We build rack servers whose disk drives are changed from the front while the server runs.
We need a hot-swap drive tray: the carrier that holds one drive, slides it into its bay and locks it there.

1. We need 200,000 a year, at a middle price.
2. It holds a 3.5-inch drive (SFF-8301; 101.6 +0.25 mm wide, 147 mm long, 26.1 mm high, up to 0.8 kg) by its side holes. Instead it can hold a 2.5-inch drive (SFF-8201) by its bottom holes, with one row 46.73 mm right of centre, seen from the front. Drives may be mounted on a bench with tools.
3. The bay's guides take a tray 104.8 mm wide and 20 mm high at its sides. Trays stack at 27.8 mm.
4. On the left stands a bay wall of 1 mm sheet, 1.5 mm from the tray. Measured forward from the connector end of a drive that is home, the wall ends at 165.4 mm and has a latch window from 151.5 to 161.6 mm. The window is 18.5 to 25 mm above the tray's underside. The next tray is 4.5 mm from ours.
5. When shut, it reaches no further forward than 200 mm from that connector end. Empty, it weighs 200 g at most.
6. One hand swaps it without tools. The drive's plug meets its socket 4 mm before home and resists with up to 50 N, in and out. The hand should need 20 N at most.
7. It locks itself at home. A deliberate push of 3 to 10 N, over at most 3 mm, frees it.
8. The loaded tray may be carried by its handle, which also takes a careless 50 N in any direction.
9. The drive is earthed before its plug mates. The front screens the bay, and no side of an air hole exceeds 5 mm.
10. Air drawn through the front carries off the drive's 10 W at a rise of 10 K.
11. Any plastic is rated UL 94 V-0.

# The design

**1.47 mm beside the drive**

The drive may be 101.85 mm wide in a tray of 104.8 mm. Each side therefore has 1.47 mm for the wall, an earth contact and play. The screw heads must also stay inside the 104.8 mm, because the sides run in guides.

A moulded side could be about 1.4 mm thick. A low flat 6-32 head is 1 mm deep and would leave 0.4 mm of plastic under it, and the plastic would not earth the drive. Folded steel of 1 mm leaves 0.47 mm for contact and play, so the frame is a steel trough. Snap-in pins would spare the screwdriver, but there is no room for a spring behind them. Countersunk screws hold the drive instead, and they also press the earth contacts against it.

The trough is 102.8 mm wide inside. Contact strips of 0.25 mm bring that to 102.3 mm. The narrowest passage, between the right strip's pads and the ledges that carry the left strip's hooks, is 102.0 mm. The drive's top lies at 27.1 mm, under a front 27.4 mm high.

Nine windows in the floor take out about 65 cm² of sheet, or 51 g. With a solid floor the tray would weigh about 218 g and miss its limit. The rails are 18.4 mm high. Two arches on each rise to 19.8 mm and run in the 20 mm guides as short, stiff skids.

**Springs need thinner metal than the frame**

Two contacts must flex. One presses on the bay wall, to earth the tray and take up side play. The other presses on the tray above, to close the screen.

The obvious saving is to lance both from the frame. A screen finger is about 4.5 mm long from root to crest and yields 0.4 mm. In 0.15 mm steel its stress is 3 × 190,000 × 0.15 × 0.4 / (2 × 4.5²), about 850 MPa, which hard-rolled 301 spring steel bears. In the frame's 1 mm sheet it would be nearly seven times that. So the screen is a separate 0.15 mm foil with 16 fingers, and the side contacts are separate 0.25 mm strips.

The left strip has two bows that pass through the rail and stand 2.35 mm out of it. The wall is 1.5 mm away, so they give 0.85 mm. Each strip has two tongues that the drive's screws pinch between rail and drive.

**Drawing the plug home**

A straight push would need the full 50 N. A jack screw of 0.5 mm pitch would need eight turns for 4 mm. A fixed pull handle needs some 25 mm for fingers ahead of a front that already reaches 178 mm, and so passes the 200 mm limit. A lever that folds flat across the front does the job in one sweep.

It hinges on the left, beside the latch window. Its claw bears on the window's front edge, 8.9 mm from the hinge pin. Over the last 30 degrees that gives about 8.9 × sin 30° = 4.5 mm. An arm of 6 mm would give only 3 mm and leave the plug short. A longer arm costs hand force. With the hand 75 mm from the pin, 50 N at the claw needs 50 × 8.9 / 75 = 6 N before friction.

A horn beside the claw does the reverse. From about 30 to 60 degrees it pushes on the end of the bay wall and drives the tray out. At 60 degrees the lever stops and becomes the handle.

The lever is die-cast zinc. If a hand puts 50 N across its open tip, the end of the claw meets its stop with 50 × 77 / 9.1 = 423 N. Acting 2.9 mm from the claw's narrowest section, about 3.5 × 3.9 mm, this gives roughly 140 MPa. Polycarbonate yields near 60 MPa, and zinc above 200 MPa.

**A catch that the lever opens for itself**

The button is a rocker on its own pin, with its face to the right of the lever. The 4 mm next to the lever slope back at 30 degrees, out of the thumb's way, because a push there would take up to 13 N. Its catch hooks 1.1 mm over a lip on the lever. The catch stands 9.1 mm from the pin, so it clears after about 7 of the button's 12 degrees. A ramp of 28 degrees lets the closing lever push it aside. A torsion spring then swings a freed lever outward, which shows that the tray is unlocked.

**A plastic front around a loaded pin**

The bezel is V-0 polycarbonate, because one moulding can hold both hinges, the stops and the spring seats. The hinge pin is its hardest spot. With the middle of the stop 7.2 mm from the pin, the hand's 50 N becomes 50 × 77 / 7.2 + 50, about 585 N. A shelf grips the pin directly under and over the claw, and each seat takes half. The upper one, 4 × 1.9 mm, sees about 38 MPa.

Two screws clamp screen, frame tabs and bezel together. Webs tie the screw bosses to the side walls and ribs, so that the tabs are held square. Pads on the bezel bear on the rails' ends.

**Air**

A load of 10 W at 10 K needs 10 / (1.2 × 1005 × 10) m³/s, or 0.83 l/s. The screen's 58 holes of 4.3 × 4 mm give about 990 mm², so the air passes at about 0.8 m/s. The lever has four vents, and air also passes above and below the button.

**Tools for 200,000 a year**

- **Frame, strips and screen:** progressive dies. The frame is DX51D galvanised steel, with its coil ordered at a yield of 280 MPa or more. It gets a black electrocoat, masked under the strips and at the bezel's screws so that these three parts bond, and in the floor's four countersinks so that a 2.5-inch drive is earthed through its screws.
- **Bezel:** an injection mould that opens front to back, with side cores for the pin holes. This asks for draft and even walls.
- **Button:** a mould parted at half its height.
- **Lever:** a die with one slide between claw and horn. The hinge holes are drilled in line, then the lever is painted.
- **Springs and label:** coiled wire, and die-cut polyester.
- **Bought:** two 4 × 26 mm ISO 2338 dowels and two 2.5 × 8 mm thread-forming screws. The drive's own screws come separately.

**Putting it together**

1. Hook each strip through its rail from inside and slide it 1.5 mm forward, until it snaps over two pegs.
2. Lay the screen behind the frame's tabs.
3. Fit the button and its spring into the bezel and slip the pin in from below. Do the same with the lever and its spring.
4. Slide the bezel into the screen, whose bottom flange shuts both pins in.
5. Drive the two screws from inside the tray and stick on the label.

**Check against the brief**

1. *Volume and price:* the processes suit the volume; not costed.
2. *Drives:* met at the tray's nominal sizes. There is 102.0 mm for 101.85 mm, which leaves little for the tolerance of the bends, so that has to be worked out before release. There is 149.2 mm of length before the screw heads. A 2.5-inch drive of nominal width clears the right strip's pad by only 0.15 mm, so the widest ones are to be tested.
3. *Guides and stacking:* met, at 104.8 mm wide and 19.8 mm high over the skids. The body is 27.4 mm high; the fingers reach 28.2 mm and are pressed down 0.4 mm.
4. *Bay wall:* met. The claw reaches 2.5 mm past the wall's near face and stays 0.5 mm from the next tray. Side play of 0.3 mm cuts its bite to 2.2 mm.
5. *Reach and mass:* met, at 178 mm and 167 g.
6. *Swap:* the travel is met, at about 4.5 mm in and 4.7 mm out for the plug's 4 mm. With friction I estimate 11 N to close, or 16 N with the catch; to be tested. To open, the horn's mean arm is 4.7 mm / 0.52 rad = 9 mm, which takes 50 × 9 / 75 = 6 N before friction; this needs the same test.
7. *Release:* with ten working turns, the spring gives about 5.9 N at release, 13.2 mm from the pin. That makes 5.5 N over 1.7 mm at the middle of the button, and 3.5 N over 2.7 mm at its outer edge. A face that ran flat up to the lever would miss it in the last 2 mm, where the push passes 10 N. With the slope, the face begins 9.8 mm from the pin, and the push there is 5.9 × 13.2 / 9.8 = 8 N. A thumb of 8 mm radius dips about 0.5 mm into the 5.3 mm between lever and face, where the slope lies 1.3 mm deep. So I expect the need to be met; to be tested, with the stiffest springs and, at the outer edge, the weakest.
8. *Handle:* missed up and down. With the tray out of its bay, the tabs' 5.6 mm roots bear an estimated 20 N at the open lever's tip, and 50 N would bend them. Taller roots would shorten the pads on the rails' ends, which keep the tabs from twisting. Before release it has to be worked out how roots and pads can share the rails' height, or what else can hold the bezel, so that the joint bears 50 N. Carrying the loaded tray puts 9.5 N on the lever and should leave no set; to be tested. A sideways 50 N is expected to yield the left tab locally, by a few thousandths of a millimetre, so the new joint has to be worked out for this load too. In ejecting, that tab sees an estimated 210 MPa, so the coil's 280 MPa needs a certificate.
9. *Earth and screen:* the bows touch the wall long before the last 4 mm, so the order is met for a 3.5-inch drive. A 2.5-inch drive is earthed only through its screws, and paint under their heads would insulate it, so the floor's four countersinks are masked; the contact is to be tested. The air holes are met at 4.3 mm a side, though 5.6 mm across the corners. Screening is to be tested.
10. *Cooling:* to be tested in the server.
11. *Fire:* bezel and button are V-0 grade. The label's rating is to be tested.

The model does not yet have tabs that bear 50 N.

design.py (build123d, millimetres) builds the pieces and their assembly, and ends with product, the parts list, where each made piece names the folder of its shop programs. Its other words: bodies: what moves as one, the first standing still; joins: how the copies of a body hold; joints: a tree, each at 0 in the pose drawn; after: joints that move first; holds_by: the pair that keeps a setting, or hand, or load; flexible: thin and springy; stops: copies that meet at the end of a range; springs: their two ends; order: each copy with the way it comes from, and how far; show: about six seconds of the product at work; part_of: the larger machine; carries: the load of its use; yearly: how many are made in a year; spec: the ratings, loads, sizes and flows of such a product; tools: tool points with their payload.

FILE: design.py
"""3.5-inch hot-swap drive tray. x runs from the drive's connector end to the bezel; the lever's hinge is at -y."""
from math import radians, tan

from build123d import *


# Frame
NEAR, FAR = SIDES = (-1, 1)
SHEET, BEND_R, CORNER_R = 1.0, 0.8, 0.5
BEND_H = SHEET + BEND_R
HALF_W, RAIL_H, HEIGHT = 52.4, 18.4, 27.4  # a drive of 26.1 on the floor stays under the bezel's top
RAIL_IN = HALF_W - SHEET  # 102 stays clear at the strips' pads, for a drive of 101.6 +0.25 (SFF-8301)
BEZEL_X = 151.5  # rear face of the bezel
RAIL_REAR, RAIL_FRONT, RAIL_R = 2.8, BEZEL_X - BEND_R, 3.4
PRONG_X, PRONG_H = -0.7, 1.8  # the far rail ends in a fork
FLOOR_REAR = 10.5
FLOOR_FRONT, REAR_EAR_Y, FRONT_EAR_Y = 149.6, 42.5, 48
EAR_X = {NEAR: 6.5, FAR: 3.8}  # where the bends begin
WINDOW_X = [(20.8, 59.3), (74.2, 107.8), (117.5, 143)]
WINDOW_ROWS = [(-43.2, -27.6, 3), (-18.4, 18.4, 5), (27.6, 43.2, 3)]  # from y, to y, corner radius
EYE_R, EYE_BLEND = 5.1, 2  # carries a floor hole in the middle window
SIDE_HOLES = [(x, SHEET + 6.35) for x in (28.5, 28.5 + 101.6)]  # 3.5-inch drive, SFF-8301, 6-32 UNC
SIDE_HOLE_D, SIDE_SINK_D = 4.6, 6  # for 6-32 tray screws with undercut flat heads of 5.8 x 1
FLOOR_HOLES = [(x, 46.73 - y) for x in (14, 14 + 76.6) for y in (0, 61.72)]  # 2.5-inch drive, SFF-8201, M3
FLOOR_HOLE_D, FLOOR_SINK_D = 4.1, 5.5  # from below, for M3 tray screws with undercut flat heads of 5 x 0.7
ARCH_X = {NEAR: (31.6, 135.6), FAR: (43.2, 118.3)}  # stiff skids, which ride in the bay's guides
ARCH_L, ARCH_RISE, ARCH_R, ARCH_BAND, ARCH_SLOT_L, ARCH_SLOT_H = 15, 2.2, 18, 1.1, 20.4, 2.6
PEGS, PEG_D, PEG_H = [(43.5, 3.4), (114.3, 3.4)], 1.2, 0.3  # half-shears that snap into the ends of a strip's slits
SCREW_Y, SCREW_Z, SCREW_CLEAR = 45.3, 13, 3.2
SCREWS = [(side * SCREW_Y, SCREW_Z) for side in SIDES]
TAB_H = 5.6
TAB_END, PADDLE_Y, PADDLE_H, TAB_R = 42, 49.9, 9, 0.5  # a tab widens into a paddle round its screw

# Side strips. A run lists (angle, inside radius, straight after it) for each bend of a finger
STRIP, STRIP_R = 0.25, 1.0
STRIP_X, STRIP_Z = (3, 149.6), (BEND_H + 0.1, 17)
MID_Z = sum(STRIP_Z) / 2
HOOK_X = [7.2 + 66.4 * i for i in range(3)]
HOOK_W, HOOK_L, HOOK_WINDOW, HOOK_SLIDE = 4.6, 4.8, 7.6, 1.5
HOOK_RUN = [(48, STRIP_R, 0.33), (-48, STRIP_R, 2.9)]
HOOK_HOLE = (-3.2, 6.6, 5.2)  # in the rail: from, to, height
LEDGE_RUN = [(14, BEND_R, 1.05), (-14, BEND_R, 1.6)]  # the hook lies flush on it; lanced and joggled, not coined
TONGUES = [(44.3, 25.1), (113.5, 133.5)]  # root, tip
TONGUE_W, TONGUE_SLIT, TONGUE_HOLE = 6.3, 1.7, 4.2
BOW_X, BOW_W, NECK_W, NECK_L, BOW_SLIT = (46.8, 92.3), 4.8, 2.8, 4.7, 0.4
BOW_RUN = [(14, STRIP_R, 4.8), (34, STRIP_R, 0.3), (-96, 4.7, 0.7)]
BOW_HOLE_L, BOW_PLAY = 14, 0.3  # the holes reach further back, to let the hooks slide home
PIP_AT, PIP, PIP_H = 2.6, (1.6, 1, 0.3), 0.2  # emboss on a bow's neck
PAD_X, PAD, PAD_H = (56.5, 104.4), (5.2, 3.8, 1.5), 0.2  # embossed pads on the far strip

# EMI shield. From here on, x is measured from the bezel's rear face
FOIL, FOIL_R = 0.15, 0.6
SHIELD_Y, FLANGE_Y, FLANGE_L = 50.5, (-48.5, 52), 9
FOOT_L = 10.8  # the bottom flange keeps the pins in, and the fingers of the tray below touch it
SHIELD_NEAR = [(FLANGE_Y[0], 0), (FLANGE_Y[0], 1.2), (-SHIELD_Y, 3.4)]
SHIELD_NEAR += [(y, HEIGHT - z) for y, z in SHIELD_NEAR[::-1]]
SHIELD_FAR = [(SHIELD_Y, 0), (SHIELD_Y, RAIL_H + 0.4), (FLANGE_Y[1], RAIL_H + 0.4), (FLANGE_Y[1], HEIGHT)]
FINGER_Y = [-45.4 + 6.3 * i for i in range(16)]
FINGER_X, FINGER_W, FINGER_SLIT, FINGER_WINDOW = 0.9, 2.6, 0.3, 7.1
FINGER_RUN = [(11, FOIL_R, 3.8), (-45, 3.2, 0.3)]
GRID_Y, GRID_Z = [-30 + 5 * i for i in range(15)], [5.5 + 4.7 * i for i in range(4)]
GRID_HOLE, GRID_R = (4.3, 4), 0.3
DIMPLES = [(GRID_Y[i], GRID_Z[-1]) for i in (4, 10)] + [(y, 20.5) for y, _ in SCREWS]
DIMPLE, DIMPLE_H = (2.2, 2.2, 0.9), FOIL
GRID = [(y, z) for y in GRID_Y for z in GRID_Z if (y, z) not in DIMPLES]
DASH, DASH_Z = (4.5, 0.6), 1.8  # row of slots over the lower bend

# Bezel
DRAFT, WALL, PLATE, ROOT_R, PLAY = 0.6, 1.8, 2.5, 0.4, 0.3
PARTING, DEPTH = FOOT_L + PLAY, 27
CHAMFER_X, FAR_CORNER_X, KNUCKLE_R = 11.2, 20.7, 1.5
MOUTH_Y = (-48.7, HALF_W - WALL)
SLOT_Z = (19.4, 24)  # the claw's slot
SHELF_Y, SHELF_L, SHELF = -42.3, 14, 2.5  # its floor and roof reach in round the hinge pin
STOP_L, STOP_Y = 3.8, -40  # the open lever's stop
GROOVE_L, GROOVE_W, GROOVE_H = 7.8, 3.4, 0.7  # room under each of the shield's fingers
RIB, RIB_L, SPRING_RIB_Y, MIDDLE_RIB_Y = 1.4, 6.7, -36, -7.5
BOSS_D, BOSS_L, PILOT_D = 5.2, 8, 2.2
TIE_Z = (SCREW_Z - WALL / 2, SCREW_Z + WALL / 2)  # the bosses' webs
SCREW_D, SCREW_L, HEAD_D, HEAD_H = 2.5, 8, 4.8, 2.1
PIN_D, PIN_L, PIN_CHAMFER, PIN_FLOAT = 4, 26, 0.4, 0.2  # ISO 2338
PIN_HOLE, LEVER_HOLE, BUTTON_HOLE = PIN_D + 0.1, PIN_D + 0.2, PIN_D + 0.5

BAY_WALL_Y, BAY_WINDOW_X = -HALF_W - 1.5, 10.1

# Lever, about its pivot; its face leans out toward the tip
PIVOT, LEAN, OPEN, OVERTRAVEL = Vector(10.5, -46), 3.4, 60, 0.38
FACE, BACK, GAP, TIP_LAND, CAST_DRAFT = 11, 7.2, 0.5, 0.5, 1.6
HEEL_Y, TIP_Y = (-1.8, 0.9), (74.2, 77.1)  # at the back, at the face
SKIN = FACE - WALL
HEEL = [(BACK, HEEL_Y[0]), (SKIN, HEEL_Y[1])]
RIM, NOTCH = 1.5, 1.2
WEB_Z, WEB, LUG, LUG_Y, HUB_R = PLATE + PLAY, 1.5, 2, 7, 3.4  # ribs and lugs
CLAW_Z = (SLOT_Z[0] + 0.2, SLOT_Z[1] - 0.2)
# The hooked claw bites 2.5 into the window, and draws the tray in over the last 30 degrees
CLAW = [(-4.5, 0), (-4.5, -9.1), (-1.6, -10.4, 1), (0.5, -10.4, 0.5), (-0.6, -6.2, 0.8), (3, -5.6, 3), (5.3, -3.6, 0.8)]
# From 30 degrees to open the horn pushes the tray out by 4.7; it stands 3 out of the bezel's corner
HORN = (8, -5.6, 0.5)
VENT_Y, VENT_W, VENT_H = [14 + 15.7 * i for i in range(4)], 13.7, 18.5  # with the ways past the button, 42% is open
LIP_X, LIP_Y, LIP_H = (2.6, 4.8), (70, 72.4), 10  # what the catch holds

# Button, about its own pin; air passes above and below its face
BUTTON_AT, PRESS, BUTTON_H, BUTTON_Z = Vector(PIVOT.X, 25.8), 12, LIP_H, PLATE + GAP
BUTTON_GAPS = (1.4, 2.3)  # from the face, before it is sloped, to the lever's tip and to the bezel's side
BUTTON_WALL, BUTTON_HUB_R, TAIL_L = 2.5, 3.6, 8.4
BUTTON_SLOPE = 4  # next to the lever the face slopes away from the thumb, as a push there would pass 10 N
CATCH_DEPTH, CATCH_LAND, CATCH_RAMP = 1.1, 0.6, (3, 1.6)
SEAT_X, SEAT_Y, SEAT_Z, SEAT_W, SPIGOT_W, SPIGOT_L = 19.2, 39, HEIGHT / 2, 5.4, 3, 1.5

# Springs
COIL_WIRE, COIL_D, COIL_TURNS, COIL_FREE, COIL_L = 0.5, 4.6, 10, 18.5, SEAT_X - RIB_L
WIRE, WIND_R, WIND_PITCH, WIND_TURNS, WIND_PRELOAD = 0.6, 2.5, 0.65, 6, 85
WIND_Z, LEG_ANGLES, LEG_SEAT = 5.2, (-78, 70.5), 1  # the wire's heading into the coil and out of it
WIND_ANGLE = 360 * WIND_TURNS + LEG_ANGLES[1] - LEG_ANGLES[0]
WIND_H = WIND_PITCH * WIND_ANGLE / 360

LABEL_AT, LABEL, LABEL_R = (66.8, 0.5), (14.4, 40.4, 0.1), 2
STANDING = (Align.CENTER, Align.CENTER, Align.MIN)


def outline(corners):
    """A face from corners (u, v) or (u, v, radius)."""
    with BuildSketch() as face:
        Polygon(*[tuple(c)[:2] for c in corners], align=None)
        for u, v, *radius in corners:
            if any(radius):
                fillet(face.vertices().sort_by_distance((u, v, 0))[0], radius[0])
    return face.sketch


def rounded(u0, u1, v0, v1, r0=0, r1=None):
    """Corners of a rectangle, with radius r0 at u0 and r1 at u1."""
    r1 = r0 if r1 is None else r1
    return [(u0, v0, r0), (u1, v0, r1), (u1, v1, r1), (u0, v1, r0)]


def mirrored(half, middle):
    """Corners (u, v, radius) of one half, completed about v = middle."""
    return [(u, middle - v, r) for u, v, r in half] + [(u, middle + v, r) for u, v, r in half[::-1]]


def upright(corners, z0=0, z1=HEIGHT):
    """A prism over an outline in plan."""
    with BuildPart() as prism:
        with BuildSketch(Plane.XY.offset(z0)):
            add(outline(corners))
        extrude(amount=z1 - z0)
    return prism.part


def drafted(x0, x1, *section, draft=DRAFT):
    """A block with the section (y0, y1, z0, z1, radii) at x0, which narrows by the draft toward x1."""
    with BuildPart() as block:
        with BuildSketch(Plane.YZ.offset(x0)):
            add(outline(rounded(*section)))
        extrude(amount=x1 - x0, taper=draft)
    return block.part


def cast(*sizes):
    """The same block with a die casting's draft."""
    return drafted(*sizes, draft=CAST_DRAFT)


def finger(run, thickness, width):
    """A finger that leaves a sheet at the origin along x, and bends toward z."""
    with BuildPart() as part:
        with BuildSketch(Plane.XZ):
            with BuildLine():
                at, way = Vector(0, thickness / 2), Vector(1, 0)
                for angle, radius, straight in run:
                    arc = JernArc(at, way, radius + thickness / 2, angle)
                    way = arc % 1
                    at = Line(arc @ 1, arc @ 1 + way * straight) @ 1
            trace(line_width=thickness)
        extrude(amount=width / 2, both=True)
    return part.part


def developed(run, thickness):
    """Flat length of a finger."""
    return sum(radians(abs(angle)) * (radius + thickness / 2) + straight for angle, radius, straight in run)


def embossed(sheet, places, top, h, thickness):
    """The sheet with an emboss at each place on its underside; top is the length, width and corner radius."""
    with BuildPart() as form:
        with BuildSketch():
            RectangleRounded(top[0] + 2 * h, top[1] + 2 * h, top[2] + h)
        with BuildSketch(Plane.XY.offset(h)):
            RectangleRounded(*top)
        loft(ruled=True)
    with BuildPart() as part:
        add(sheet)
        add([place * Pos(Z=thickness) * form.part for place in places])
        add([place * form.part for place in places], mode=Mode.SUBTRACT)
    return part.part


def floor_windows():
    windows = [rounded(*xs, y0, y1, r) for xs in WINDOW_X for y0, y1, r in WINDOW_ROWS]
    (x, y), edge = FLOOR_HOLES[3], WINDOW_ROWS[1][0]
    eye = [(EYE_R + 0.2, edge, EYE_BLEND), (EYE_R + 0.1, y + EYE_R, EYE_R)]
    windows[4][1:1] = [(x - u, v, r) for u, v, r in eye] + [(x + u, v, r) for u, v, r in eye[::-1]]
    return windows


def floor_ears(side):
    """The steps in the floor's rear and front edges, from the middle outward."""
    return ([(x, side * REAR_EAR_Y, CORNER_R) for x in (FLOOR_REAR, EAR_X[side])],
            [(x, side * FRONT_EAR_Y, CORNER_R) for x in (FLOOR_FRONT, RAIL_FRONT)])


def arch(x, z):
    return [(x - ARCH_L / 2, z, ARCH_R / 2), (x, z + ARCH_RISE, ARCH_R), (x + ARCH_L / 2, z, ARCH_R / 2)]


def rail_edges(side):
    """A rail's rear end from the bend up, and its top edge."""
    low, high = BEND_H + PRONG_H, RAIL_H - PRONG_H
    fork = [(x, z, CORNER_R) for x, z in ((PRONG_X, BEND_H), (PRONG_X, low), (RAIL_REAR, low), (RAIL_REAR, high))]
    ends = {NEAR: [(RAIL_REAR, BEND_H, RAIL_R), (RAIL_REAR, RAIL_H, RAIL_R)],
            FAR: fork + [(PRONG_X, high, 0.3), (PRONG_X, RAIL_H, 1.4)]}
    top = [corner for x in ARCH_X[side] for corner in arch(x, RAIL_H)] + [(RAIL_FRONT, RAIL_H, CORNER_R)]
    return [(EAR_X[side], BEND_H)] + ends[side], top


def keyhole(rear, x, length, play, rear_r, slide=0):
    """The opening round a bow whose root is at x, and which goes in further back by the slide."""
    neck, wide, rear, step = NECK_W / 2 + play, BOW_W / 2 + play, rear - slide / 2, x + NECK_L - play - slide
    return mirrored([(rear, neck, rear_r), (step, neck, 0.2), (step, wide, 0.3), (x + length, wide, 0.3)], MID_Z)


def rail_openings(side, ledge=0):
    """The arches' slots and the holes for hooks and bows; a hook's hole is shorter by the ledge."""
    top, (rear, front, h), slots = RAIL_H - ARCH_BAND, HOOK_HOLE, []
    for x in ARCH_X[side]:
        slot = rounded(x - ARCH_SLOT_L / 2, x + ARCH_SLOT_L / 2, top - ARCH_SLOT_H, top, ARCH_SLOT_H / 2 - 0.1)
        slots.append(slot[:3] + arch(x, top)[::-1] + slot[3:])
    hooks = [rounded(x + rear, x + front - ledge, MID_Z - h / 2, MID_Z + h / 2, 0.3, 0) for x in HOOK_X]
    bows = [keyhole(x - BOW_PLAY, x, BOW_HOLE_L, BOW_PLAY, NECK_W / 2, HOOK_SLIDE) for x in BOW_X if side == NEAR]
    return slots + hooks + bows


def make_frame():
    with BuildPart() as frame:
        # Floor, with the two bends
        with BuildSketch(Plane.YZ):
            add(outline(rounded(-HALF_W, HALF_W, 0, RAIL_H, BEND_H)))
            add(outline(rounded(-RAIL_IN, RAIL_IN, SHEET, RAIL_H, BEND_R)), mode=Mode.SUBTRACT)
        extrude(amount=RAIL_FRONT)
        near, far = ([*floor_ears(s)[0], (EAR_X[s], s * HALF_W), (RAIL_FRONT, s * HALF_W), *floor_ears(s)[1][::-1]] for s in SIDES)
        with BuildSketch():
            add(outline(near + far[::-1]))
            add([outline(window) for window in floor_windows()], mode=Mode.SUBTRACT)
        extrude(amount=BEND_H, mode=Mode.INTERSECT)
        with Locations(*[Plane((x, y, 0), z_dir=(0, 0, -1)) for x, y in FLOOR_HOLES]):
            CounterSinkHole(FLOOR_HOLE_D / 2, FLOOR_SINK_D / 2, SHEET, 90)
        # Rails
        for side in SIDES:
            end, top = rail_edges(side)
            with BuildSketch(Plane.XZ.offset(-side * RAIL_IN)):
                add(outline(end + top + [(RAIL_FRONT, BEND_H)]))
                add([outline(opening) for opening in rail_openings(side)], mode=Mode.SUBTRACT)
            extrude(amount=-side * SHEET)
            with Locations(*[Plane((x, side * HALF_W, z), z_dir=(0, side, 0)) for x, z in SIDE_HOLES]):
                CounterSinkHole(SIDE_HOLE_D / 2, SIDE_SINK_D / 2, SHEET, 90)
            with Locations(*[Plane((x, side * HALF_W, z), z_dir=(0, -side, 0)) for x, z in PEGS]):
                Cylinder(PEG_D / 2, SHEET + PEG_H, align=STANDING)
                Hole(PEG_D / 2, PEG_H)
            with Locations(*[Plane((x + HOOK_HOLE[1], side * HALF_W, MID_Z), x_dir=(-1, 0, 0), z_dir=(0, -side, 0)) for x in HOOK_X]):
                add(finger(LEDGE_RUN, SHEET, HOOK_HOLE[2]))
            # The tab that the bezel is screwed to
            with Locations(Plane((RAIL_FRONT, side * HALF_W, SCREW_Z), x_dir=(1, 0, 0), z_dir=(0, -side, 0))):
                add(finger([(90, BEND_R, RAIL_IN - BEND_R - PADDLE_Y)], SHEET, TAB_H))
            with BuildSketch(Plane.YZ.offset(BEZEL_X)):
                add(outline(rounded(side * TAB_END, side * PADDLE_Y, SCREW_Z - PADDLE_H / 2, SCREW_Z + PADDLE_H / 2, TAB_R)))
            extrude(amount=SHEET, dir=(1, 0, 0))
            with Locations(Plane((BEZEL_X + SHEET, side * SCREW_Y, SCREW_Z), z_dir=(1, 0, 0))):
                Hole(SCREW_CLEAR / 2, SHEET)
    return frame.part


def tongue_slit(root, tip):
    inner, outer = TONGUE_W / 2, TONGUE_W / 2 + TONGUE_SLIT
    end = tip + (TONGUE_SLIT if tip > root else -TONGUE_SLIT)
    return mirrored([(end, outer, 3), (root, outer, 0.8), (root, inner, 0.8), (tip, inner, inner - 0.1)], SIDE_HOLES[0][1])


def hook_window(x):
    return rounded(x, x + HOOK_WINDOW, MID_Z - HOOK_WINDOW / 2, MID_Z + HOOK_WINDOW / 2, 0.3, 2.4)


def bow_window(x):
    return keyhole(x, x, developed(BOW_RUN, STRIP) + BOW_SLIT, BOW_SLIT, 0)


def side_strip():
    """What both strips share. It lies flat, with its hooks toward z."""
    with BuildPart() as hook:
        add(finger(HOOK_RUN, STRIP, HOOK_W))
        add(upright(rounded(0, HOOK_L, -HOOK_W / 2, HOOK_W / 2, 0, HOOK_W / 2 - 0.1)), mode=Mode.INTERSECT)
    with BuildPart() as strip:
        with BuildSketch():
            add(outline(rounded(*STRIP_X, *STRIP_Z, CORNER_R)))
            add([outline(tongue_slit(*ends)) for ends in TONGUES], mode=Mode.SUBTRACT)
            add([outline(hook_window(x)) for x in HOOK_X], mode=Mode.SUBTRACT)
            with Locations(*SIDE_HOLES):
                Circle(TONGUE_HOLE / 2, mode=Mode.SUBTRACT)
        extrude(amount=STRIP)
        with Locations(*[(x, MID_Z) for x in HOOK_X]):
            add(hook.part)
    return strip.part


def make_near_strip():
    """Its two bows pass through the rail and press on the bay's wall."""
    with BuildPart() as bow:
        add(finger(BOW_RUN, STRIP, BOW_W))
        add([upright(rounded(0, NECK_L, side * NECK_W / 2, side * BOW_W)) for side in SIDES], mode=Mode.SUBTRACT)
    neck = Pos(Z=STRIP_R + STRIP) * Rot(Y=-BOW_RUN[0][0]) * Pos(PIP_AT, 0, -STRIP_R - STRIP)
    with BuildPart() as strip:
        add(side_strip())
        add([upright(bow_window(x)) for x in BOW_X], mode=Mode.SUBTRACT)
        with Locations(*[(x, MID_Z) for x in BOW_X]):
            add(embossed(bow.part, [neck], PIP, PIP_H, STRIP))
    return strip.part


def make_far_strip():
    """Its hooks point to -z, and its two pads guide the drive; the drive's screws pinch the tongues against it."""
    strip = mirror(side_strip(), Plane.XY.offset(STRIP / 2))
    return embossed(strip, [Pos(x, MID_Z) for x in PAD_X], PAD, PAD_H, STRIP)

def make_emi_shield():
    with BuildPart() as shield:
        with BuildSketch(Plane.XZ):
            add(outline(rounded(-FOIL, FOOT_L, 0, HEIGHT, FOIL_R + FOIL, 0)))
            add(outline(rounded(0, FOOT_L, FOIL, HEIGHT - FOIL, FOIL_R, 0)), mode=Mode.SUBTRACT)
            add(outline(rounded(FLANGE_L, FOOT_L, HEIGHT / 2, HEIGHT)), mode=Mode.SUBTRACT)
        extrude(amount=HALF_W, both=True)
        with BuildSketch(Plane.YZ):
            add(outline(SHIELD_NEAR + SHIELD_FAR[::-1]))
        extrude(amount=FOOT_L, both=True, mode=Mode.INTERSECT)
        with BuildSketch(Plane.YZ):
            with Locations(*GRID):
                RectangleRounded(*GRID_HOLE, GRID_R)
            with Locations(*[(y, DASH_Z) for y in FINGER_Y]):
                SlotOverall(*DASH)
            with Locations(*SCREWS):
                Circle(SCREW_CLEAR / 2)
        extrude(amount=-FOIL, mode=Mode.SUBTRACT)
        with Locations(*[(FINGER_X, y, HEIGHT - FOIL) for y in FINGER_Y]):
            Box(FINGER_WINDOW, FINGER_W + 2 * FINGER_SLIT, FOIL, align=(Align.MIN, Align.CENTER, Align.MIN), mode=Mode.SUBTRACT)
            add(finger(FINGER_RUN, FOIL, FINGER_W))
    return embossed(shield.part, [Location((0, y, z), (0, -90, 0)) for y, z in DIMPLES], DIMPLE, DIMPLE_H, FOIL)


def swung(x, y, angle=0):
    """Where a point of the lever lies in the bezel when the lever is open by this angle."""
    return PIVOT + Vector(x, y).rotate(Axis.Z, -LEAN - angle)

def spring_legs():
    """The torsion spring in plan, about the pivot: tip in the bezel's rib, both ends of the coil, tip on the lever."""
    into, out, normal = (Vector(1, 0).rotate(Axis.Z, angle) for angle in (*LEG_ANGLES, -LEAN))
    start, end = (way.rotate(Axis.Z, -90) * WIND_R for way in (into, out))
    back = (SPRING_RIB_Y + RIB + LEG_SEAT - PIVOT.Y - start.Y) / into.Y
    reach = (SKIN - WIRE / 2 * out.cross(normal).length - end.dot(normal)) / out.dot(normal)
    return start + into * back, start, end, end + out * reach


def button_face():
    """Both ends of the button's face before it is sloped, and the step from its face to its back."""
    nose, corner = swung(FACE, TIP_Y[1] + BUTTON_GAPS[0]), Vector(FAR_CORNER_X + WALL / 2, MOUTH_Y[1] - BUTTON_GAPS[1])
    return nose, corner, (corner - nose).normalized().rotate(Axis.Z, 90) * BUTTON_WALL


def bezel_rooms():
    """What opens to the front: the mouth, the claw's slot and the slot for the lever's lower lug."""
    hub, heel = swung(0, -HUB_R - PLAY, OPEN), swung(BACK, HEEL_Y[0] - PLAY, OPEN)
    with BuildPart() as lug_slot:
        add(drafted(DEPTH, 0, -HALF_W - 1, SHELF_Y, PLATE, WEB_Z + LUG + GAP))
        add(upright([hub, heel, (DEPTH, -HALF_W), (DEPTH, SHELF_Y), (PIVOT.X, SHELF_Y)]), mode=Mode.INTERSECT)
    return (drafted(DEPTH, 0, *MOUTH_Y, PLATE, HEIGHT - PLATE, 0, ROOT_R),
            drafted(DEPTH, 0, -HALF_W - 1, SHELF_Y + 1, *SLOT_Z), lug_slot.part)


def bezel_pocket():
    """Cores the hinge corner out from behind, above and below the web of the screw boss."""
    corner = Vector(CHAMFER_X - WALL / 4, WALL - HALF_W)
    end = corner + swung(FACE, HEEL_Y[1]) - Vector(CHAMFER_X, -HALF_W)
    with BuildPart() as pocket:
        add(drafted(0, DEPTH, corner.Y, MOUTH_Y[0] + GAP, WALL, SLOT_Z[0] - SHELF))
        add(upright([(0, corner.Y), corner, end, (0, end.Y)]), mode=Mode.INTERSECT)
        add(drafted(end.X, 0, -HALF_W, 0, *TIE_Z), mode=Mode.SUBTRACT)
    return pocket.part


def tab_seats():
    return [upright(rounded(-BEND_R, SHEET, side * (TAB_END - PLAY), side * y), SCREW_Z - (h + GAP) / 2, SCREW_Z + (h + GAP) / 2)
            for side in SIDES for y, h in ((HALF_W, TAB_H), (PADDLE_Y + PLAY, PADDLE_H))]


def pin_holes():
    with BuildPart() as hole:
        Cylinder(PIN_HOLE / 2, 2 * (FOIL + PIN_L + PIN_FLOAT))
        chamfer(hole.edges().filter_by(GeomType.CIRCLE), PIN_CHAMFER)
    return [Pos(at) * hole.part for at in (PIVOT, BUTTON_AT)]


def make_bezel():
    knuckle = swung(BACK - GAP, HEEL_Y[0] - PLAY)
    plan = [(0, -HALF_W), (CHAMFER_X, -HALF_W), (knuckle.X, knuckle.Y, KNUCKLE_R), swung(BACK - GAP, TIP_Y[0] + GAP),
            swung(FACE, TIP_Y[1] + TIP_LAND + GAP + PLAY), (FAR_CORNER_X, HALF_W), (0, HALF_W)]
    mouth, claw_slot, lug_slot = bezel_rooms()
    with BuildPart() as bezel:
        add([drafted(PARTING, end, -HALF_W, HALF_W, 0, HEIGHT) for end in (0, DEPTH)])
        add(upright(plan), mode=Mode.INTERSECT)
        # Seats for the shield's flanges, chamfered for its bends
        with BuildPart(mode=Mode.SUBTRACT):
            add([upright(rounded(0, x + PLAY, FLANGE_Y[0] - PLAY, HALF_W), 0, z) for x, z in ((FOOT_L, PLATE), (FLANGE_L, HEIGHT))])
            with BuildPart(mode=Mode.SUBTRACT) as seat:
                add(drafted(PARTING, 0, -2 * HALF_W, 2 * HALF_W, FOIL, HEIGHT - FOIL))
                chamfer(seat.edges().filter_by(Axis.Y).group_by(Axis.X)[0], FOIL_R - FOIL)
        # Grooves into which the shield's fingers dip
        groove = drafted(0, GROOVE_L, -GROOVE_W / 2, GROOVE_W / 2, HEIGHT - FOIL - GROOVE_H, HEIGHT + 1)
        with Locations(*[(0, y) for y in FINGER_Y]):
            add(groove, mode=Mode.SUBTRACT)
        add([mouth, lug_slot, bezel_pocket()], mode=Mode.SUBTRACT)
        # Two pads bear on the rails' ends and keep the tabs from twisting
        add([upright(rounded(-BEND_R, 0, side * (RAIL_IN - PLAY), side * (HALF_W - 0.2)), SHEET, RAIL_H) for side in SIDES])
        # Ribs: one seats the lever's spring, and the button's tail rests on another
        for y in (SPRING_RIB_Y, MIDDLE_RIB_Y, BUTTON_AT.Y + (WALL + RIB) / 2, SCREW_Y):
            add(drafted(0, RIB_L, y - RIB / 2, y + RIB / 2, WALL, HEIGHT - WALL))
            fillet([edge for edge in bezel.edges(Select.NEW) if edge.length > RIB_L - 1], ROOT_R)
        add(drafted(0, RIB_L, -SCREW_Y - RIB / 2, -SCREW_Y + RIB / 2, WALL, SLOT_Z[0] - 1))
        tip, start = spring_legs()[:2]
        with Locations(Plane(PIVOT + tip + Vector(0, 0, WIND_Z), x_dir=start - tip, z_dir=(0, 0, 1)) * Pos(Y=-WIRE / 2)):
            Box(4 * RIB, 2 * RIB, LEG_SEAT, align=(Align.MIN, Align.MIN, Align.CENTER), mode=Mode.SUBTRACT)
        # A long rib stops the pressed button; its slot seats the button's spring on a flat spigot
        *ends, inward = button_face()
        pressed = [BUTTON_AT + (end + inward - BUTTON_AT).rotate(Axis.Z, PRESS) for end in ends]
        faces = (SEAT_Y - WALL / 2, SEAT_Y + WALL / 2)
        with BuildPart():
            add(drafted(0, DEPTH, *faces, WALL, HEIGHT - WALL))
            add(upright([(0, pressed[0].Y), *pressed, (0, pressed[1].Y)]), mode=Mode.INTERSECT)
            add(drafted(DEPTH, RIB_L, 0, HALF_W, SEAT_Z - SEAT_W / 2, SEAT_Z + SEAT_W / 2), mode=Mode.SUBTRACT)
            add(drafted(0, RIB_L + SPIGOT_L, *faces, SEAT_Z - SPIGOT_W / 2, SEAT_Z + SPIGOT_W / 2))
        # The hinge pin bears close under and over the claw, in double shear; a wall stops the open lever
        add(drafted(0, SHELF_L, MOUTH_Y[0] - GAP, SHELF_Y, SLOT_Z[0] - SHELF, HEIGHT - WALL))
        add(claw_slot, mode=Mode.SUBTRACT)
        tip, root = swung(*CLAW[1], OPEN), swung(CLAW[1][0], CLAW[1][1] + STOP_L, OPEN)
        add(upright([(0, tip.Y), tip, root, (root.X, STOP_Y), (0, STOP_Y)], SLOT_Z[0] - WALL, HEIGHT - WALL))
        # Screw bosses; a web ties each to the side wall and the next rib, so that it holds the frame's tab square
        with BuildPart():
            add([drafted(0, RIB_L, side * HALF_W, y, *TIE_Z) for side, y in zip(SIDES, (SPRING_RIB_Y, SEAT_Y))])
            add(mouth, mode=Mode.INTERSECT)
        with BuildSketch(Plane.YZ):
            with Locations(*SCREWS):
                Circle(BOSS_D / 2)
        extrude(amount=BOSS_L, taper=DRAFT)
        with BuildSketch(Plane.YZ):
            with Locations(*SCREWS):
                Circle(PILOT_D / 2)
        extrude(amount=BOSS_L, taper=DRAFT, mode=Mode.SUBTRACT)
        add(tab_seats(), mode=Mode.SUBTRACT)
        # The pins slip in from below and end blind in the top plate
        add(pin_holes(), mode=Mode.SUBTRACT)
    return bezel.part


def lever_hollows():
    """The hollow back, and a notch in the heel beside each lug."""
    notch = rounded(BACK, BACK + NOTCH, HEEL_Y[0] - 1, HUB_R)
    return [cast(BACK, SKIN, HEEL_Y[1] + GAP, TIP_Y[1] + 1, RIM, HEIGHT - RIM),
            upright(notch, RIM, WEB_Z + PLAY), upright(notch, HEIGHT - WEB_Z - PLAY, HEIGHT - RIM)]


def lever_windows():
    """The vents, and the window through which the lip is cast."""
    vent, lip = (((HEIGHT - h) / 2, (HEIGHT + h) / 2) for h in (VENT_H, LIP_H + 2 * GAP))
    vents = [cast(FACE, SKIN, y - VENT_W / 2, y + VENT_W / 2, *vent, 1) for y in VENT_Y]
    window = cast(FACE, LIP_X[1], LIP_Y[0] - GAP, LIP_Y[1] + GAP, *lip)
    return vents + [window.fillet(ROOT_R, [window.edges().group_by(Axis.X)[0].sort_by(Axis.Y)[0]])]


def claw_plan():
    return upright([*CLAW, HORN, HEEL[1], (SKIN, LUG_Y), (-2.4, LUG_Y - PLAY, 1)])


def lever_casting():
    plan = [HEEL[0], (FACE, HEEL_Y[1]), (FACE, TIP_Y[1]), (FACE - TIP_LAND, TIP_Y[1]), (BACK, TIP_Y[0])]
    rib = [*HEEL, (SKIN, LIP_Y[0]), (LIP_X[0], LIP_Y[0] - 0.2), (LIP_X[0], 24), (-1, 9, 3), (-1, 5.7, 0.8), (5.3, 5, 2), (BACK, 2.5)]
    shrink = (SKIN - BACK) * tan(radians(CAST_DRAFT))
    with BuildPart() as lever:
        add(cast(BACK, FACE, HEEL_Y[0] - 1, TIP_Y[1] + 1, 0.1, HEIGHT - 0.1))
        add(upright(plan), mode=Mode.INTERSECT)
        add(lever_hollows(), mode=Mode.SUBTRACT)
        # Two ribs, deepest next to the lugs
        with BuildPart():
            add([cast(SKIN, -HUB_R, -TIP_Y[0], TIP_Y[0], z, z + WEB) for z in (WEB_Z, HEIGHT - WEB_Z - WEB)])
            add(upright(rib), mode=Mode.INTERSECT)
        # The lower lug
        with BuildPart():
            add(cast(SKIN, -HUB_R, -TIP_Y[0], TIP_Y[0], WEB_Z, WEB_Z + LUG))
            with BuildSketch():
                Circle(HUB_R)
                add(outline([(0, -HUB_R), *HEEL, (SKIN, LUG_Y), (-1, LUG_Y - PLAY, 1), (-3.1, 1)]))
            extrude(amount=HEIGHT, mode=Mode.INTERSECT)
        # The upper lug, with claw and horn; the horn's draft runs toward the face
        with BuildPart():
            add(cast(SKIN, CLAW[0][0], -TIP_Y[0], TIP_Y[0], *CLAW_Z))
            add(upright([(BACK, -TIP_Y[0]), (SKIN, -TIP_Y[0]), *HEEL[::-1]]), mode=Mode.SUBTRACT)
            add(cast(BACK, FACE, -TIP_Y[0], HEEL_Y[1], CLAW_Z[0] + shrink, CLAW_Z[1] - shrink))
            add(claw_plan(), mode=Mode.INTERSECT)
        # Cross wall with the lip
        add(cast(SKIN, LIP_X[0], LIP_Y[0] - WALL, LIP_Y[0], WEB_Z + WEB / 2, HEIGHT - WEB_Z - WEB / 2))
        add(upright(rounded(*LIP_X, LIP_Y[0] - 1, LIP_Y[1], CORNER_R, 0), (HEIGHT - LIP_H) / 2, (HEIGHT + LIP_H) / 2))
        roots = lever.edges().filter_by_position(Axis.X, SKIN - 0.01, SKIN + 0.01)
        fillet([edge for edge in roots if edge.is_interior and edge.length > HEIGHT / 2], ROOT_R)
        add(lever_windows(), mode=Mode.SUBTRACT)
        # Two cheeks behind the first bar, between which the spring's leg lies
        with Locations(*[(SKIN, sum(VENT_Y[:2]) / 2, WIND_Z + WIND_H + side * LEG_SEAT) for side in SIDES]):
            Box(1.5, 2, LEG_SEAT, align=(Align.MAX, Align.CENTER, Align.CENTER))
    return lever.part


def make_lever():
    with BuildPart() as lever:
        add(lever_casting())
        with Locations((0, 0, HEIGHT)):
            Hole(LEVER_HOLE / 2)
    return lever.part


def make_button():
    """A rocker: pressing its face swings the catch off the lever's lip. The lip pushes the ramp aside as it closes."""
    nose, corner, inward = button_face()
    along = (corner - nose).normalized()
    ridge = nose + along * BUTTON_SLOPE
    x, y, throat = LIP_X[1] + 0.05, LIP_Y[1] - CATCH_DEPTH, LIP_Y[1] + GAP + PLAY
    catch = [swung(x, throat), swung(x, y), swung(x + CATCH_LAND, y), swung(x + CATCH_LAND + CATCH_RAMP[0], y + CATCH_RAMP[1])]
    elbow, inside = swung(x + 1, throat + BUTTON_WALL + GAP), nose + inward + along * (BUTTON_WALL + GAP)
    profile = [(ridge.X, ridge.Y, 1), corner, corner + inward, (inside.X, inside.Y, 2), (elbow.X, elbow.Y, 2),
               BUTTON_AT + Vector(0, BUTTON_WALL), BUTTON_AT, *catch, swung(SKIN - 0.6, TIP_Y[1] - 0.6)]
    seat = mirrored([(SEAT_X, SEAT_W / 2, 1), (SEAT_X, SPIGOT_W / 2, 0), (SEAT_X - SPIGOT_L, SPIGOT_W / 2, CORNER_R)], SEAT_Y)
    web = [BUTTON_AT + Vector(0, 2), *seat, corner + (inward - along) / 2, inside - inward / 2, elbow - Vector(0, 1)]
    middle = Plane((-BUTTON_AT.X, -BUTTON_AT.Y, HEIGHT / 2))
    with BuildPart() as button:
        with BuildSketch(middle):
            add(outline(profile))
            with Locations(BUTTON_AT):
                Rectangle(TAIL_L, WALL, align=(Align.MAX, Align.CENTER))
        extrude(amount=BUTTON_H / 2, both=True, taper=DRAFT)
        with BuildSketch(Plane.XY.offset(HEIGHT / 2)):
            Circle(BUTTON_HUB_R)
        extrude(amount=HEIGHT / 2 - BUTTON_Z, both=True, taper=DRAFT)
        # A web stiffens the face, and seats the spring on a flat spigot
        with BuildSketch(middle):
            add(outline(web))
        extrude(amount=WALL / 2, both=True)
        for end in (0, HEIGHT):
            with BuildSketch(Plane.XY.offset(end)):
                Circle(BUTTON_HOLE / 2)
            extrude(amount=HEIGHT / 2 - end, taper=DRAFT, mode=Mode.SUBTRACT)
    return button.part


def make_pivot_pin():
    with BuildPart() as pin:
        Cylinder(PIN_D / 2, PIN_L, align=STANDING)
        chamfer(pin.edges().filter_by(GeomType.CIRCLE), PIN_CHAMFER)
    return pin.part


def make_lever_spring():
    first, start, end, last = spring_legs()
    rise = Vector(0, 0, WIND_H)
    coil = Helix(WIND_PITCH, WIND_H, WIND_R).rotate(Axis.Z, LEG_ANGLES[0] - 90)
    with BuildPart() as spring:
        with BuildSketch(Plane(coil @ 0, z_dir=coil % 0)):
            Circle(WIRE / 2)
        sweep(path=coil, is_frenet=True)
        for root, tip in ((start, first), (end + rise, last + rise)):
            with Locations(Plane(tip, z_dir=root - tip)):
                Cylinder(WIRE / 2 - 0.01, (tip - root).length + 0.1, align=STANDING)
    return spring.part


def make_button_spring():
    with BuildPart() as spring:
        with BuildSketch():
            Circle(COIL_D / 2)
            Circle(COIL_D / 2 - COIL_WIRE, mode=Mode.SUBTRACT)
        extrude(amount=COIL_L)
    return spring.part


def make_bezel_screw():
    """Pan-head thread-forming screw with a cross recess."""
    shank = [(0, -SCREW_L), (SCREW_D / 10, -SCREW_L), (SCREW_D / 2, 0.8 * SCREW_D - SCREW_L), (SCREW_D / 2, 0)]
    with BuildPart() as screw:
        with BuildSketch(Plane.XZ):
            add(outline(shank + [(HEAD_D / 2, 0), (HEAD_D / 2, HEAD_H, 1), (0, HEAD_H)]))
        revolve(axis=Axis.Z)
        with Locations(*[Location((0, 0, HEAD_H), turn) for turn in (0, 90)]):
            Box(SCREW_D, 0.7, HEAD_H, mode=Mode.SUBTRACT)
    return screw.part


def make_label():
    with BuildPart() as label:
        with BuildSketch():
            RectangleRounded(*LABEL[:2], LABEL_R)
        extrude(amount=LABEL[2])
    return label.part


FRONT = Vector(BEZEL_X, 0, 0)
HINGE, BUTTON_PIN = FRONT + PIVOT, FRONT + BUTTON_AT
COIL_ENDS = [FRONT + Vector(x, SEAT_Y, SEAT_Z) for x in (RIB_L, SEAT_X)]
LEG_TIPS = [HINGE + spring_legs()[i] + Vector(0, 0, z) for i, z in ((0, WIND_Z), (3, WIND_Z + WIND_H))]

if __name__ == "__main__":
    pin, screw = make_pivot_pin(), make_bezel_screw()
    assembly = Compound(children=[
        Location() * make_frame(),  # Frame-1
        Location((0, STRIP - RAIL_IN, 0), (90, 0, 0)) * make_near_strip(),  # Near strip-1
        Location((0, RAIL_IN, 0), (90, 0, 0)) * make_far_strip(),  # Far strip-1
        Location(FRONT) * make_emi_shield(),  # EMI shield-1
        Location(FRONT) * make_bezel(),  # Bezel-1
        Location(HINGE, (0, 0, -LEAN)) * make_lever(),  # Lever-1
        Location(BUTTON_PIN) * make_button(),  # Button-1
        *[Location(at + Vector(0, 0, FOIL)) * pin for at in (HINGE, BUTTON_PIN)],  # Pivot pin
        Location(HINGE + Vector(0, 0, WIND_Z)) * make_lever_spring(),  # Lever spring-1
        Location(COIL_ENDS[0], (0, 90, 0)) * make_button_spring(),  # Button spring-1
        *[Location((BEZEL_X - FOIL, y, z), (0, -90, 0)) * screw for y, z in SCREWS],  # Bezel screw
        Location((*LABEL_AT, SHEET)) * make_label(),  # Label-1
    ])

SPRING_STEEL = {"material": "stainless spring steel 301", "finish": "stainless steel"}
FROM_FRONT, FROM_BELOW = {"from": [1, 0, 0], "travel": 30}, {"from": [0, 0, -1], "travel": 30}
product = {
    "name": "3.5-inch hot-swap drive tray",
    "yearly": 200000,
    "part_of": "rack server",
    "pieces": {
        # The frame's coil is ordered with a yield strength of 280 MPa or more (S280GD)
        "Frame": {"folder": "frame", "material": "galvanised steel DX51D", "finish": "black paint"},
        "Near strip": {"folder": "near_strip", **SPRING_STEEL, "flexible": True},
        "Far strip": {"folder": "far_strip", **SPRING_STEEL, "flexible": True},
        "EMI shield": {"folder": "emi_shield", **SPRING_STEEL},
        "Bezel": {"folder": "bezel", "material": "PC V0", "finish": "black plastic"},
        "Lever": {"folder": "lever", "material": "zinc", "finish": "black paint"},
        "Button": {"folder": "button", "material": "PC V0", "finish": "black plastic"},
        "Pivot pin": {"bought": f"ISO2338 {PIN_D}x{PIN_L}", "material": "stainless steel 304", "finish": "stainless steel"},
        "Lever spring": {"folder": "lever_spring", **SPRING_STEEL},
        "Button spring": {"folder": "button_spring", "material": "stainless steel 304", "finish": "stainless steel"},
        "Bezel screw": {"bought": f"TAPPING {SCREW_D}x{SCREW_L}"},
        "Label": {"folder": "label", "material": "PET", "finish": "white plastic"},
    },
    "bodies": {"tray": ["Frame-1"], "lever": ["Lever-1"], "button": ["Button-1"]},
    # The strips hook into the rails and snap over the pegs; the label is self-adhesive; the shield's foot shuts the pins in
    "joins": [["Near strip-1", "Frame-1", "snap"], ["Far strip-1", "Frame-1", "snap"], ["Label-1", "Frame-1", "glue"]],
    "joints": [
        {"name": "button", "type": "hinge", "on": "tray", "moves": "button", "at": BUTTON_PIN, "axis": [0, 0, 1], "range": [0, PRESS]},
        # The catch holds the lever only when it is shut, and only opening needs the button
        {"name": "lever", "type": "hinge", "on": "tray", "moves": "lever", "at": HINGE, "axis": [0, 0, -1], "range": [-OVERTRAVEL, OPEN],
         "after": {"button": PRESS}, "holds_by": ["Button-1", "Lever-1"]},
    ],
    "stops": [*[{"joint": "button", "at": at, "between": ["Button-1", "Bezel-1"]} for at in (0, PRESS)],
              *[{"joint": "lever", "at": at, "between": ["Lever-1", "Bezel-1"]} for at in (-OVERTRAVEL, OPEN)]],
    "springs": [{"copy": "Lever spring-1", "from": ["tray", LEG_TIPS[0]], "to": ["lever", LEG_TIPS[1]]},
                {"copy": "Button spring-1", "from": ["tray", COIL_ENDS[0]], "to": ["button", COIL_ENDS[1]]}],

    "order": [
        {"put": ["Frame-1"]},
        {"put": ["Near strip-1"], "path": [[-HOOK_SLIDE, 0, 0], [0, 10, 0], [0, 0, 25]]},
        {"put": ["Far strip-1"], "path": [[-HOOK_SLIDE, 0, 0], [0, -10, 0], [0, 0, 25]]},
        {"put": ["EMI shield-1"], "path": [[0, 0, SHEET + FOIL], [-15, 0, 0], [0, 0, 25]]},
        {"group": "front", "steps": [
            {"put": ["Bezel-1"]},
            {"put": ["Button spring-1"], **FROM_FRONT},
            {"put": ["Button-1"], **FROM_FRONT},
            {"put": ["Pivot pin-2"], **FROM_BELOW},
            {"put": ["Lever spring-1"], "path": [[30, 6, 0]]},
            {"put": ["Lever-1"], "path": [swung(0, -CATCH_DEPTH - 0.1) - PIVOT, [30, 0, 0]]},
            {"put": ["Pivot pin-1"], **FROM_BELOW},
        ]},
        {"put": ["@front"], **FROM_FRONT},
        {"put": ["Bezel screw-1", "Bezel screw-2"], "from": [-1, 0, 0], "travel": 12},
        {"put": ["Label-1"], "from": [0, 0, 1], "travel": 25},
    ],
    "show": [{"move": {"button": PRESS}, "seconds": 0.8}, {"move": {"lever": OPEN}, "seconds": 1.2},
             {"move": {"button": 0}, "seconds": 0.9}, {"move": {"lever": 4}, "seconds": 1.8},
             {"move": {"button": PRESS}, "seconds": 0.4}, {"move": {"lever": 0}, "seconds": 0.5}, {"move": {"button": 0}, "seconds": 0.4}],
    "carries": [{"on": ["Frame-1"], "newtons": 8}],  # a drive of 0.8 kg
    "spec": {
        "size": [178, 109, 28], "grams": 167,
        "mates": [["Frame-1", "drive 3.5 bay"]],
        "swap": {"pull": [1, 0, 0], "grip": "Lever-1", "release": "button", "tools": False},  # the drive itself is changed with a screwdriver
        "air": {"in": [1, 0, 0], "watts": 10, "rise": 10},  # the drive's heat
        # A hand on the lever, a thumb on the button, and the connector's and springs' resistance at the claw
        "loads": [{"joint": "lever", "newtons": 50}, {"joint": "button", "newtons": 50},
                  {"on": "Lever-1", "newtons": 50, "way": [-1, 0, 0], "at": (BEZEL_X + BAY_WINDOW_X, BAY_WALL_Y - SHEET, sum(CLAW_Z) / 2)}],
    },
}
